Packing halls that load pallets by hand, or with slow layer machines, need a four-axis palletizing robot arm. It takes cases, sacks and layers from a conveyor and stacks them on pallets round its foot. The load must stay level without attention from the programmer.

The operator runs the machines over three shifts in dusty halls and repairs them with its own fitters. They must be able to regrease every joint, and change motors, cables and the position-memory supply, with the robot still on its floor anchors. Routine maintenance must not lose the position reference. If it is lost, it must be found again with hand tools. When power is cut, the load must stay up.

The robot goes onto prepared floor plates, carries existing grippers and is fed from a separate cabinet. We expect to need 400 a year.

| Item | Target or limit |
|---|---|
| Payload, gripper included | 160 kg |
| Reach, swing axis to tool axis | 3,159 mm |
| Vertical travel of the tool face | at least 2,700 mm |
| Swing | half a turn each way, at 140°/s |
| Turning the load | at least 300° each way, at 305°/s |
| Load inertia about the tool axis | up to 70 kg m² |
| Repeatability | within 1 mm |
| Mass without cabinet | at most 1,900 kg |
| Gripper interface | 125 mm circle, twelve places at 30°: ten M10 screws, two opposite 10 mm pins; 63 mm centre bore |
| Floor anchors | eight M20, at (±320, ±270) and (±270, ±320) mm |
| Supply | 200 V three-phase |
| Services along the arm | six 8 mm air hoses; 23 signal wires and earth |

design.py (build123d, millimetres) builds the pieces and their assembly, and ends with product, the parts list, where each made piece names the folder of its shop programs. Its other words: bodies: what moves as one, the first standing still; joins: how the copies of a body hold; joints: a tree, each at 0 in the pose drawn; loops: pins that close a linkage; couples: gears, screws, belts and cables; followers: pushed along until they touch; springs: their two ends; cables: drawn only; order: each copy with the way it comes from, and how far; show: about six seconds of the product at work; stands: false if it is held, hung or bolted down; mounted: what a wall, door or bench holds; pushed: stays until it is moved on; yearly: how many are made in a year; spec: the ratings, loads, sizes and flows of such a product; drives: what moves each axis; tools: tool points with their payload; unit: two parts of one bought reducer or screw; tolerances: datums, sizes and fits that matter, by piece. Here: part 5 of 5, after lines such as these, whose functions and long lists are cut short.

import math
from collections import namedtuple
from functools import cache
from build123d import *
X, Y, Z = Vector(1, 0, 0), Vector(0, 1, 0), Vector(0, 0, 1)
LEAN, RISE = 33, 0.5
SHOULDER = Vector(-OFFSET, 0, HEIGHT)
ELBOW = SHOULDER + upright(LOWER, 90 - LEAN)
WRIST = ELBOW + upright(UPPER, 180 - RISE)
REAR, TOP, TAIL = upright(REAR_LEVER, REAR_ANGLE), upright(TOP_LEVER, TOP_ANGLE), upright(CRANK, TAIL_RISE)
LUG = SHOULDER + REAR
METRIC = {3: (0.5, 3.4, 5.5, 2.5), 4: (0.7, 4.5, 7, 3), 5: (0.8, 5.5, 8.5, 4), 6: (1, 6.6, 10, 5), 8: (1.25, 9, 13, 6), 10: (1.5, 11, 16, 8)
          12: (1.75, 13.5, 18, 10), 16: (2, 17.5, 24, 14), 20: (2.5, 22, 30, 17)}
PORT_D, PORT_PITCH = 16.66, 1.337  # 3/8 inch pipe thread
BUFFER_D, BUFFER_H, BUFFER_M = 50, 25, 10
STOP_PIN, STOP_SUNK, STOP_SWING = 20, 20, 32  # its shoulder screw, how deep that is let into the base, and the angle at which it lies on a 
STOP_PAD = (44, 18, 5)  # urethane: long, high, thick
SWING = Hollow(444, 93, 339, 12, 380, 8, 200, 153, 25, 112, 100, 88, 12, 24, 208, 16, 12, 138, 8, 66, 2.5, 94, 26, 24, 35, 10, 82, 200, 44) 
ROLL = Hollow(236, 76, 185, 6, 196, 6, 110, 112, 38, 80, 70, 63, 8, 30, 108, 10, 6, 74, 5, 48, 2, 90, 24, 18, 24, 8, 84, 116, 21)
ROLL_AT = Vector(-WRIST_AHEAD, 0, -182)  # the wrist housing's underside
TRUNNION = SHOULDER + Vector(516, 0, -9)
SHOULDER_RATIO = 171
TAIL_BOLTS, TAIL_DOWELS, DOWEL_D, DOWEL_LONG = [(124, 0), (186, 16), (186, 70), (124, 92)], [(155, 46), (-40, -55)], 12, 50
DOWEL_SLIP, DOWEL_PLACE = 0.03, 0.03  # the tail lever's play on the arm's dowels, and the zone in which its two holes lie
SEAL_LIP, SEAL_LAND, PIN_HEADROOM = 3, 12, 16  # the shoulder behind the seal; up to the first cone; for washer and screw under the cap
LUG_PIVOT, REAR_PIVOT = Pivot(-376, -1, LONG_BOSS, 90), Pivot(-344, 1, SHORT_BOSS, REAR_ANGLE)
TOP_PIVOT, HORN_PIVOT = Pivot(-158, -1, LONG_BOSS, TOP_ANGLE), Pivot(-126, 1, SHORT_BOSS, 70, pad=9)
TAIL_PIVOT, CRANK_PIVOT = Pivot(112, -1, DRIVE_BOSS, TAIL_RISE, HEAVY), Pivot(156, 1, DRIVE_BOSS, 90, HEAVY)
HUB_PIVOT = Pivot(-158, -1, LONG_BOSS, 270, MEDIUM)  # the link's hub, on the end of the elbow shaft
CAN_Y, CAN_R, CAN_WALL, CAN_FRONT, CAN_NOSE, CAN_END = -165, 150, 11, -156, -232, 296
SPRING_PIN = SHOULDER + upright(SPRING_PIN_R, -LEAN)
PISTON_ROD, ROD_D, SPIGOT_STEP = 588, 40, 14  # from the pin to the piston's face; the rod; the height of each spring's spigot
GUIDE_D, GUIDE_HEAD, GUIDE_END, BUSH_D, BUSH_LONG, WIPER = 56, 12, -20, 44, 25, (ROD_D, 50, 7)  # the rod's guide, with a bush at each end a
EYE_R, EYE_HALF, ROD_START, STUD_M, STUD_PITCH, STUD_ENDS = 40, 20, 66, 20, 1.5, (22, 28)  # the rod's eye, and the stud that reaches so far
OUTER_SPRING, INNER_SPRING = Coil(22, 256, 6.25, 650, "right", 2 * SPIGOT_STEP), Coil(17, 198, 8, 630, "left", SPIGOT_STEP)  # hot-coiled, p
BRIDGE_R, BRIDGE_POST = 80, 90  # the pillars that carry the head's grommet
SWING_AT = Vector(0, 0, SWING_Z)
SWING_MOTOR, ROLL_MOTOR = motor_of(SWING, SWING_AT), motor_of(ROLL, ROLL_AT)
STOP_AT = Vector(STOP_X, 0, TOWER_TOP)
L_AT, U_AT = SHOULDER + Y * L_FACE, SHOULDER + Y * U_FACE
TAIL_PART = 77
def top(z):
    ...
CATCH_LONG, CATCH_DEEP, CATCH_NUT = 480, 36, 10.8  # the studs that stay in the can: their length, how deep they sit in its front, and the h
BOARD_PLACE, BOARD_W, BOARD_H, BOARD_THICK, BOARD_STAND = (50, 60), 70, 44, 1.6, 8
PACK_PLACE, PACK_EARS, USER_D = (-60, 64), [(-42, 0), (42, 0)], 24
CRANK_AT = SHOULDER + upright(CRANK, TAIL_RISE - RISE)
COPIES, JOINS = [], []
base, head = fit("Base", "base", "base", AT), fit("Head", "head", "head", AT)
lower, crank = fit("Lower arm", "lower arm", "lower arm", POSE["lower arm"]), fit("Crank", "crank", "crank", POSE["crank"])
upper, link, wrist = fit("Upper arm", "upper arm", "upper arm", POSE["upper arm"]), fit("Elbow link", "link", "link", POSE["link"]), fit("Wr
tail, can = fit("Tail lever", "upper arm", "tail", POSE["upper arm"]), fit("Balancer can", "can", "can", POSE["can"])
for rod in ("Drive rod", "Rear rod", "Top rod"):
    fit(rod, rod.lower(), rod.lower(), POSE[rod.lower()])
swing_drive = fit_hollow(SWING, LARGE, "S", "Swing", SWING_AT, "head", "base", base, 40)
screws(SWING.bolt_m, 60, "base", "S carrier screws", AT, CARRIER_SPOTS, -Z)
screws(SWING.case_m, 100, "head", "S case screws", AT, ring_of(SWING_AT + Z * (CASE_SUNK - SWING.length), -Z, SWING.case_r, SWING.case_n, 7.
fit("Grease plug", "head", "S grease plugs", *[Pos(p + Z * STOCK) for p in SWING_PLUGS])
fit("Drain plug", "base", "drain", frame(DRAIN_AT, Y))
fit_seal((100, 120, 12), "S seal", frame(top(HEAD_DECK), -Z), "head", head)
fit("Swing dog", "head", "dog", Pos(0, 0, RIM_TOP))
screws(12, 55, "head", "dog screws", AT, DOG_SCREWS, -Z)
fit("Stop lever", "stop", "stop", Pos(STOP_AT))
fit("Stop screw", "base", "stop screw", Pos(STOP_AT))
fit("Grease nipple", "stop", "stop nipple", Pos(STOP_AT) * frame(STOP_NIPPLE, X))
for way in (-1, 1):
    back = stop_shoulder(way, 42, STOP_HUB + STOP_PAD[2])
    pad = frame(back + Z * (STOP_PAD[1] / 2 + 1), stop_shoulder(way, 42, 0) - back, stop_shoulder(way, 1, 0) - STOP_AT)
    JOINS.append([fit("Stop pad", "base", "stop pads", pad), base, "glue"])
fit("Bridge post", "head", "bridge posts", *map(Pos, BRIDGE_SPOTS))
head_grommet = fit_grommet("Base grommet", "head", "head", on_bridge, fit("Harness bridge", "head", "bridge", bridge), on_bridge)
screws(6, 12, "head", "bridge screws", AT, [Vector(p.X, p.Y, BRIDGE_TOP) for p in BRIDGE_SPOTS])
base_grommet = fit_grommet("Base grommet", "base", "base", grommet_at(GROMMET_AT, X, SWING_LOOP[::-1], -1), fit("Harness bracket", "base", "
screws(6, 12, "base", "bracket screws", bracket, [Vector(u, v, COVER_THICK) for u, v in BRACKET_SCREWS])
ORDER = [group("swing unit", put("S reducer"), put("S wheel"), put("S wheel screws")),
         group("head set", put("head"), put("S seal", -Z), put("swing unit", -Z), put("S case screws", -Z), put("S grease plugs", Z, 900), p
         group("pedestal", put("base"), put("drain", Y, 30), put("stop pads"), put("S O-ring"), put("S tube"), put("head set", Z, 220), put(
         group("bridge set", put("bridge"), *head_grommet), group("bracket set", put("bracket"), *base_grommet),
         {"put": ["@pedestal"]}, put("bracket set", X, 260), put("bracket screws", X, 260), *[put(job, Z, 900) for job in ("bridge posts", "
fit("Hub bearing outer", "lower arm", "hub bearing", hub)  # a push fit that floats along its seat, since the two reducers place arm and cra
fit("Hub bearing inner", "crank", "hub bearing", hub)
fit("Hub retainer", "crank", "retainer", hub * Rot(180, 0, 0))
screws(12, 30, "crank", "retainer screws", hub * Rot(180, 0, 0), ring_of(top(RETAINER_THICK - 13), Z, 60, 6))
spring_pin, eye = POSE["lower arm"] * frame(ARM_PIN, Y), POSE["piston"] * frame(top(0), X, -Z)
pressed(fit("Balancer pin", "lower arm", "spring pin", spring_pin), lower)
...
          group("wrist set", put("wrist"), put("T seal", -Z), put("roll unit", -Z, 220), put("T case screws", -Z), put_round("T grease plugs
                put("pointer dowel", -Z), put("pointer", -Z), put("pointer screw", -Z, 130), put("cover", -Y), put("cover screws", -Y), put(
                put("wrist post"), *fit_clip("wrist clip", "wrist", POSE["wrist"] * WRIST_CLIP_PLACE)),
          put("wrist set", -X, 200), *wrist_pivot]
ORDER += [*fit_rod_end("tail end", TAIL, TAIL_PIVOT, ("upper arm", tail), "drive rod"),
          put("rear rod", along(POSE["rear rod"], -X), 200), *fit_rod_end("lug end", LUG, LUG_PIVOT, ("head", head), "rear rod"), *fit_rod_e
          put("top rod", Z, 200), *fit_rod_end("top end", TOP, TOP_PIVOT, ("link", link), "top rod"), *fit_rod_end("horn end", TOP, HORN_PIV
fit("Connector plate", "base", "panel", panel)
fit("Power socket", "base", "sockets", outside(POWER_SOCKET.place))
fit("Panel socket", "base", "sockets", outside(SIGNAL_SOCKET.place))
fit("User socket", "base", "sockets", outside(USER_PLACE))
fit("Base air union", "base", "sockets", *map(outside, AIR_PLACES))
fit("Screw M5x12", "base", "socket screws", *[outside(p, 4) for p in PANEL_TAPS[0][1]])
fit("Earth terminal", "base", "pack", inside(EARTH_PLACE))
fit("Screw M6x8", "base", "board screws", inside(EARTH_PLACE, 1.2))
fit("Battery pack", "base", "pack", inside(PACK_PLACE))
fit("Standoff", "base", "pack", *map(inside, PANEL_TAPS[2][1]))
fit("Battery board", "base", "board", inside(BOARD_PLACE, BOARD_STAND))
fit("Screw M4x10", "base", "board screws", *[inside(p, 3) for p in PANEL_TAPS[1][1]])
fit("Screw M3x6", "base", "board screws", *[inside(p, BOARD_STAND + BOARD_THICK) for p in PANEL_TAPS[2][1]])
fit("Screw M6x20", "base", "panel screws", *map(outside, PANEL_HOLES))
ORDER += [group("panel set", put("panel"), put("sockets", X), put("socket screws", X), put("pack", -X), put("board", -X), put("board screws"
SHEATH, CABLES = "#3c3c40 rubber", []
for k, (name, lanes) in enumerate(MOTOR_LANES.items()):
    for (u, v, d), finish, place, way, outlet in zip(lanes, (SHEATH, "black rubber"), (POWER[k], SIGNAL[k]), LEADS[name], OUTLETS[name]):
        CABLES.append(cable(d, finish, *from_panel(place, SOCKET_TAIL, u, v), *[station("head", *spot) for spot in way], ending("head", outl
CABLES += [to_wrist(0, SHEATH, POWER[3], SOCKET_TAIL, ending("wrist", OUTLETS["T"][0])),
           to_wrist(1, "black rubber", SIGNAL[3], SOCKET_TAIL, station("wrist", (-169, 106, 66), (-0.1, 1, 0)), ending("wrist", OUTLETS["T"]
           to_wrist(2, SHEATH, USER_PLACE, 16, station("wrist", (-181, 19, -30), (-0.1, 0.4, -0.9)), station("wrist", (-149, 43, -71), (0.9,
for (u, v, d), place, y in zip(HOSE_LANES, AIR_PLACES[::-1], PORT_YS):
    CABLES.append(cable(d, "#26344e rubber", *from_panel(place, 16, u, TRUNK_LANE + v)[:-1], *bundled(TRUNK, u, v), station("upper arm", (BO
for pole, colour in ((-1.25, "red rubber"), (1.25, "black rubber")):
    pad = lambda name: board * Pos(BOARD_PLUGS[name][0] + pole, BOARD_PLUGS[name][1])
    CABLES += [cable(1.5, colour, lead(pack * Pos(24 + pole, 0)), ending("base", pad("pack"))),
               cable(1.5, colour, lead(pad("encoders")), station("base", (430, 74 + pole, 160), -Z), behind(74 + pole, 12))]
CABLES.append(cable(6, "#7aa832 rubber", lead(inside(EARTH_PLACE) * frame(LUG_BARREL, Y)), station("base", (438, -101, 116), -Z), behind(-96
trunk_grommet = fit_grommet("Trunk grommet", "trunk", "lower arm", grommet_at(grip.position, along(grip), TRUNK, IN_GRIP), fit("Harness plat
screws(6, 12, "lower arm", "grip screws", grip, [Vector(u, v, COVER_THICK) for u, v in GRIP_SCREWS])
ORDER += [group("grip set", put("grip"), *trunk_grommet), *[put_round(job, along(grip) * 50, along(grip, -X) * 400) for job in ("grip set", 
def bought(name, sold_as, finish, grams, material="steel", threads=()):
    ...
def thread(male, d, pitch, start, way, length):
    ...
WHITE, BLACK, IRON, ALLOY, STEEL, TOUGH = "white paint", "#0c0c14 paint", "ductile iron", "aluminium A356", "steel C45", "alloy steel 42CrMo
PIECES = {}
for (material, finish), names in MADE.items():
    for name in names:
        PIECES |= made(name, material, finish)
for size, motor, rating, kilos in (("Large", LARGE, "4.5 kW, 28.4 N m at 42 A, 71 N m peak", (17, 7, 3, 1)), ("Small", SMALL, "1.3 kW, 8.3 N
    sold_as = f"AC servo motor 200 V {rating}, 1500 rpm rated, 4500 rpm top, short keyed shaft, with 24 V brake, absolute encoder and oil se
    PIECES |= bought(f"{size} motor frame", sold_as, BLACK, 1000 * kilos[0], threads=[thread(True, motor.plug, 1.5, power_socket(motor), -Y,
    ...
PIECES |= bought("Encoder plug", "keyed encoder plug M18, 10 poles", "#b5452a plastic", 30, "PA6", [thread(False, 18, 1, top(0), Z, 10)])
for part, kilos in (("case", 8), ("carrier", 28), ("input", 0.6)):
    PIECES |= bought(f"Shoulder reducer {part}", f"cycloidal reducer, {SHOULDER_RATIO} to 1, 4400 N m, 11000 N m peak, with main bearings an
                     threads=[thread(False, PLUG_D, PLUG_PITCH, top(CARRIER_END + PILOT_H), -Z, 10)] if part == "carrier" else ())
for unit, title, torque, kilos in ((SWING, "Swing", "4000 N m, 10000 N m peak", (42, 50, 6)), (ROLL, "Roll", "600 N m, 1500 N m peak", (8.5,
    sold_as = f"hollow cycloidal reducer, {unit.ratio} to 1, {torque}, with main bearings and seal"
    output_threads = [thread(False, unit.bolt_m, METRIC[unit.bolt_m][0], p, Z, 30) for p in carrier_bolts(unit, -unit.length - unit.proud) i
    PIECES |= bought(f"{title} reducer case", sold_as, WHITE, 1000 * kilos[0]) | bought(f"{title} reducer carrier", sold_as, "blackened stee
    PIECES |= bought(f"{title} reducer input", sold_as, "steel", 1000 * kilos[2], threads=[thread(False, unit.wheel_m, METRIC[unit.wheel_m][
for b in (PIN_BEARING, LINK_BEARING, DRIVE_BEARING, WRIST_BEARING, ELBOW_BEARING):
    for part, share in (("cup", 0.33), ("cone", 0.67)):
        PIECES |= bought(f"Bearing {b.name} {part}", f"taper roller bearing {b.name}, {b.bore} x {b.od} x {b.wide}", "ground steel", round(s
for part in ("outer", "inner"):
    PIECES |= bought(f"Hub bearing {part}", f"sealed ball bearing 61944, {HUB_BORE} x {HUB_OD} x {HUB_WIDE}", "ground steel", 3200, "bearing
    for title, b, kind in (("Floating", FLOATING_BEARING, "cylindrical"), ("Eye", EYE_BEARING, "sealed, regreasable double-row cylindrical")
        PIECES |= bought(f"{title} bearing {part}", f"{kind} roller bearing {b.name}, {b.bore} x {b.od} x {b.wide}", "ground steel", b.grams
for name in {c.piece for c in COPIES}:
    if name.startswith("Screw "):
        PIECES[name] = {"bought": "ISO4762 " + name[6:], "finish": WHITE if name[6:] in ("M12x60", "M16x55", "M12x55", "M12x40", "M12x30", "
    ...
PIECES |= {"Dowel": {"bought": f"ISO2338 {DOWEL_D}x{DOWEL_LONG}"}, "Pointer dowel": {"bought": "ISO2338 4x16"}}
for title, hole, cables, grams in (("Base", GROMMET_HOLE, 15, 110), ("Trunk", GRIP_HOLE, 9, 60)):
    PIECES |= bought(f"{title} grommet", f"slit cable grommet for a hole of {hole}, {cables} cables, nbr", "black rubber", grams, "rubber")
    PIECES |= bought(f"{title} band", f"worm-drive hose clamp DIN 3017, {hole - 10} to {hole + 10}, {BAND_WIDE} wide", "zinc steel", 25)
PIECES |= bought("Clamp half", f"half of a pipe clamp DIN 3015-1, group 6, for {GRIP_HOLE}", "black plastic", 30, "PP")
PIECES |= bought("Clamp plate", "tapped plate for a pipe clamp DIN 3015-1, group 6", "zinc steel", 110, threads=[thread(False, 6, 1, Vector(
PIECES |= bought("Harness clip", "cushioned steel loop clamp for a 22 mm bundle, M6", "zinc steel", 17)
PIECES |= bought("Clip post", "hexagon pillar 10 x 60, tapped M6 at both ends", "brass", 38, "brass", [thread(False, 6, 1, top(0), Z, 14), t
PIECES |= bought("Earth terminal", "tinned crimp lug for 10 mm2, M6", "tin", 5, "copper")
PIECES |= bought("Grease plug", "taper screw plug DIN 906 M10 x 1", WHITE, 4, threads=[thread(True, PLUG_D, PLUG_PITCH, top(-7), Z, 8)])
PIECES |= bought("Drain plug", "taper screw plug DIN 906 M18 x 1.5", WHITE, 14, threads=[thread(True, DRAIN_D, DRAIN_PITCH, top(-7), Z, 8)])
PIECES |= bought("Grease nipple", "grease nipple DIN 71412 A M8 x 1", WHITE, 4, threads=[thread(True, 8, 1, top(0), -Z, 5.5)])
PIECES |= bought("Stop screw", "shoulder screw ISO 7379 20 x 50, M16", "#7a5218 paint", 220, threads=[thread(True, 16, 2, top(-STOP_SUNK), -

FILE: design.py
PIECES |= bought("Stop pad", "urethane bumper pad %d x %d x %d, 95 Shore A" % STOP_PAD, "#7a5218 plastic", 5, "TPU")
PIECES |= bought("Rod stud", f"stud bolt DIN 976-1 B M{STUD_M} x {STUD_PITCH} x {sum(STUD_ENDS)}, 10.9, set with thread locker", "blackened steel", 110, threads=[thread(True, STUD_M, STUD_PITCH, top(-STUD_ENDS[0]), Z, sum(STUD_ENDS))])
PIECES |= bought("Catch stud", f"stud bolt DIN 976-1 B M12 x {CATCH_LONG}, 10.9, set with thread locker", "blackened steel", 350, threads=[thread(True, 12, METRIC[12][0], top(0), Z, CATCH_LONG)])
PIECES |= bought("Catch nut", "hexagon nut ISO 4032 M12, class 10, set with thread locker", "zinc steel", 17, threads=[thread(False, 12, METRIC[12][0], top(0), Z, CATCH_NUT)])
PIECES |= bought("Rod bush", f"wrapped bush 40 x 44 x {BUSH_LONG}, bronze with grease pockets", "bronze", 50) | bought("Trunnion bush", "wrapped bush 40 x 44 x 25, bronze with grease pockets", "bronze", 50)
PIECES |= bought("Rod wiper", "metal-cased rod wiper %d x %d x %d, nbr" % WIPER, "black rubber", 12, "rubber")
PIECES |= bought("Buffer", f"urethane buffer {BUFFER_D} x {BUFFER_H}, 95 Shore A, on a steel plate with M{BUFFER_M} stud", WHITE, 100, "TPU", [thread(True, BUFFER_M, 1.5, top(0), -Z, 15)])
PIECES |= bought("Arm air union", "long air union G3/8 for 8 mm hose, plugged", "#b8b8b4 paint", 90, "brass", [thread(True, PORT_D, PORT_PITCH, top(0), -Z, 20)])
PIECES |= bought("Base air union", "air union G3/8 for 8 mm hose, plugged", "nickel", 50, "brass", [thread(True, PORT_D, PORT_PITCH, top(0), -Z, 16)])
PIECES |= bought("User socket", "capped round socket M24, 23 poles and earth", "nickel", 70, "brass", [thread(True, USER_D, 1.5, top(0), -Z, 16)])
PIECES |= bought("Power socket", "keyed heavy-duty panel socket, size 24 B, modular: nine contacts for 10 mm2, 70 A lasting and 120 A peak, eleven of 16 A, and earth", "grey paint", 420, "aluminium")
PIECES |= bought("Panel socket", "keyed heavy-duty panel socket, size 16 B, with signal insert, 10 A a contact", "grey paint", 280, "aluminium")
PIECES |= bought("Battery pack", "lithium battery pack 3.6 V 8 Ah, not rechargeable, fused, in its holder", "dark grey plastic", 90, "ABS")
PIECES |= bought("Standoff", "hexagon standoff M3 x 8, male and female", "brass", 2, "brass", [thread(True, 3, 0.5, top(0), -Z, 4), thread(False, 3, 0.5, top(BOARD_STAND), -Z, 6)])
PIECES |= bought("Bridge post", f"hexagon standoff M6 x {BRIDGE_POST}, male and female", "zinc steel", 60, threads=[thread(True, 6, 1, top(0), -Z, 10), thread(False, 6, 1, top(BRIDGE_POST), -Z, 14)])


def hinge(name, on, moves, at, axis, span=None, **more):
    return {"name": name, "type": "hinge", "on": on, "moves": moves, "at": list(at), "axis": list(axis), **({"range": span} if span else {}), **more}


def loop(first, second, at):
    return {"between": [first, second], "at": list(at), "axis": list(Y)}


def drive(joint, size, number, rated, peak, speed):
    return {"joint": joint, "by": [f"{size} motor frame-{number}", f"{size} motor rotor-{number}"], "rated": rated, "peak": peak, "speed": speed, "brake": True}


L, U = (lambda angle: angle + LEAN), (lambda angle: angle - RISE)
product = {
    "name": "Four-axis palletizing robot, 160 kg", "yearly": 400, "pieces": PIECES, "joins": JOINS, "order": ORDER,
    # The cabinet holds the drivers and the stop circuit, which cuts all motor power and lets the brakes close. Its rails arrive at the connector plate:
    # 200 V three-phase from one servo amplifier an axis, through the power socket: 42 A and 105 A peak for S, L and U (4 x 10 mm2 for 90 C, d 19, which bears 47 A in this bundle),
    # 12 A and 34 A peak for T (4 x 1.5 mm2 for 90 C, d 10, which bears 14 A);
    # 24 V from one brake relay an axis, 1 A each, on a pair in the same four cables; 5 V, 0.2 A and the serial line of each encoder (d 7), through the signal socket;
    # 3.6 V, 0.1 mA from the battery pack over its board to the signal socket, which keeps the encoders' count; earth from the power socket to its own screw on the plate;
    # the user's 23 wires and earth (d 12) from the plate to the wrist, and six air hoses (d 8) from the plate to the upper arm.
    # Between their grips the bundles lie in braided sleeves against chafing, which aren't drawn
    "cables": CABLES,
    "tolerances": {"Tail lever": {"features": [{"at": [x, TAIL_PART, z], "size": "H7", "position": DOWEL_PLACE} for x, z in TAIL_DOWELS]}},
    "bodies": {body: [c.name for c in COPIES if c.body == body] for body in dict.fromkeys(c.body for c in COPIES)},
    "joints": [
        hinge("S", "base", "head", SWING_AT, Z, [-180, 180]),
        # Each of L and U reaches its ends only if the other makes room: the controller keeps the angle between the two arms from 22 to 160 degrees
        hinge("L", "head", "lower arm", SHOULDER, -Y, [L(-45), L(90)], after={"U": U(-22)}),
        hinge("U", "head", "crank", SHOULDER, Y, [U(-120), U(15.5)], after={"L": L(52)}),
        hinge("T", "wrist", "flange", FLANGE_AT, Z, [-360, 360]),
        hinge("elbow", "lower arm", "upper arm", ELBOW, Y), hinge("wrist pivot", "upper arm", "wrist", WRIST, Y), hinge("link hub", "upper arm", "link", ELBOW + Y * (HUB_PIVOT.y - SEAL_LAND), Y),
        hinge("crank pin", "crank", "drive rod", CRANK_AT + Y * CRANK_PIVOT.y, Y), hinge("lug pin", "head", "rear rod", LUG + Y * LUG_PIVOT.y, Y), hinge("top pin", "link", "top rod", ELBOW + TOP + Y * TOP_PIVOT.y, Y),
        hinge("trunnions", "head", "can", TRUNNION + Y * CAN_Y, Y),
        {"name": "spring stroke", "type": "slide", "on": "can", "moves": "piston", "at": list(TRUNNION + Y * CAN_Y), "axis": list(-rod_way), "range": [-41, 175]},
        hinge("stop lever", "base", "stop", STOP_AT, Z, [-STOP_SWING, STOP_SWING]),
        hinge("S gear", "head", "S gear", SWING_AT, Z), hinge("S rotor", "head", "S rotor", SWING_MOTOR, Z),
        hinge("L rotor", "head", "L rotor", L_AT, -Y), hinge("U rotor", "head", "U rotor", U_AT, Y),
        hinge("T gear", "wrist", "T gear", WRIST + ROLL_AT, Z), hinge("T rotor", "wrist", "T rotor", WRIST + ROLL_MOTOR, Z)],
    "loops": [loop("drive rod", "upper arm", CRANK_AT + ELBOW - SHOULDER + Y * TAIL_PIVOT.y), loop("rear rod", "link", ELBOW + REAR + Y * REAR_PIVOT.y),
              loop("top rod", "wrist", WRIST + TOP + Y * HORN_PIVOT.y), loop("piston", "lower arm", SPRING_PIN + Y * CAN_Y)],
    "couples": [
        {"follows": "S gear", "drive": "S", "ratio": SWING.ratio, "between": ["Swing reducer input-1", "Swing reducer carrier-1"], "unit": True},
        {"follows": "S rotor", "drive": "S gear", "ratio": -SWING.teeth / SWING.pinion, "between": ["Swing pinion-1", "Swing wheel-1"]},
        {"follows": "L rotor", "drive": "L", "ratio": SHOULDER_RATIO, "between": ["Shoulder reducer input-1", "Shoulder reducer carrier-1"], "unit": True},
        {"follows": "U rotor", "drive": "U", "ratio": SHOULDER_RATIO, "between": ["Shoulder reducer input-2", "Shoulder reducer carrier-2"], "unit": True},
        {"follows": "T gear", "drive": "T", "ratio": -ROLL.ratio, "between": ["Roll reducer input-1", "Roll reducer carrier-1"], "unit": True},
        {"follows": "T rotor", "drive": "T gear", "ratio": -ROLL.teeth / ROLL.pinion, "between": ["Roll pinion-1", "Roll wheel-1"]}],
    "followers": [{"joint": "stop lever", "between": ["Stop lever-1", "Swing dog-1"], "pushed": True}],
    "springs": [{"copy": f"{name} spring-1", "from": ["can", list((can_axis * Pos(0, 0, CAN_FRONT)).position)], "to": ["piston", list((eye * Pos(0, 0, PISTON_ROD + spring.seat)).position)]}
                for name, spring in (("Outer", OUTER_SPRING), ("Inner", INNER_SPRING))],
    # With the lower arm level, weight and payload ask 6300 N m of L; the springs give 3300, which leaves its drive 3000 to hold
    "drives": [drive("S", "Large", 1, 3800, 9500, 140), drive("L", "Large", 2, 4100, 10300, 140), drive("U", "Large", 3, 4100, 10300, 140), drive("T", "Small", 1, 550, 1500, 305)],
    "tools": [{"on": "Tool flange-1", "at": list(FLANGE_AT), "payload_kg": 160}],
    "stands": False, "mounted": [base],  # on eight M20 anchors, in a fenced cell whose gate is in the stop circuit
    "spec": {"grams": 1700000, "volts": 200, "mates": [["Tool flange-1", "PCD 125"]]},
    "show": [{"move": {"L": L(35), "U": U(-42)}, "seconds": 1.3}, {"move": {"L": L(0), "U": U(0)}, "seconds": 1}, {"move": {"S": 100, "T": -190}, "seconds": 1.2},
             {"move": {"L": L(50), "U": U(-66)}, "seconds": 1.2}, {"move": {"S": 0, "L": 0, "U": 0, "T": 0}, "seconds": 1.6}],
}
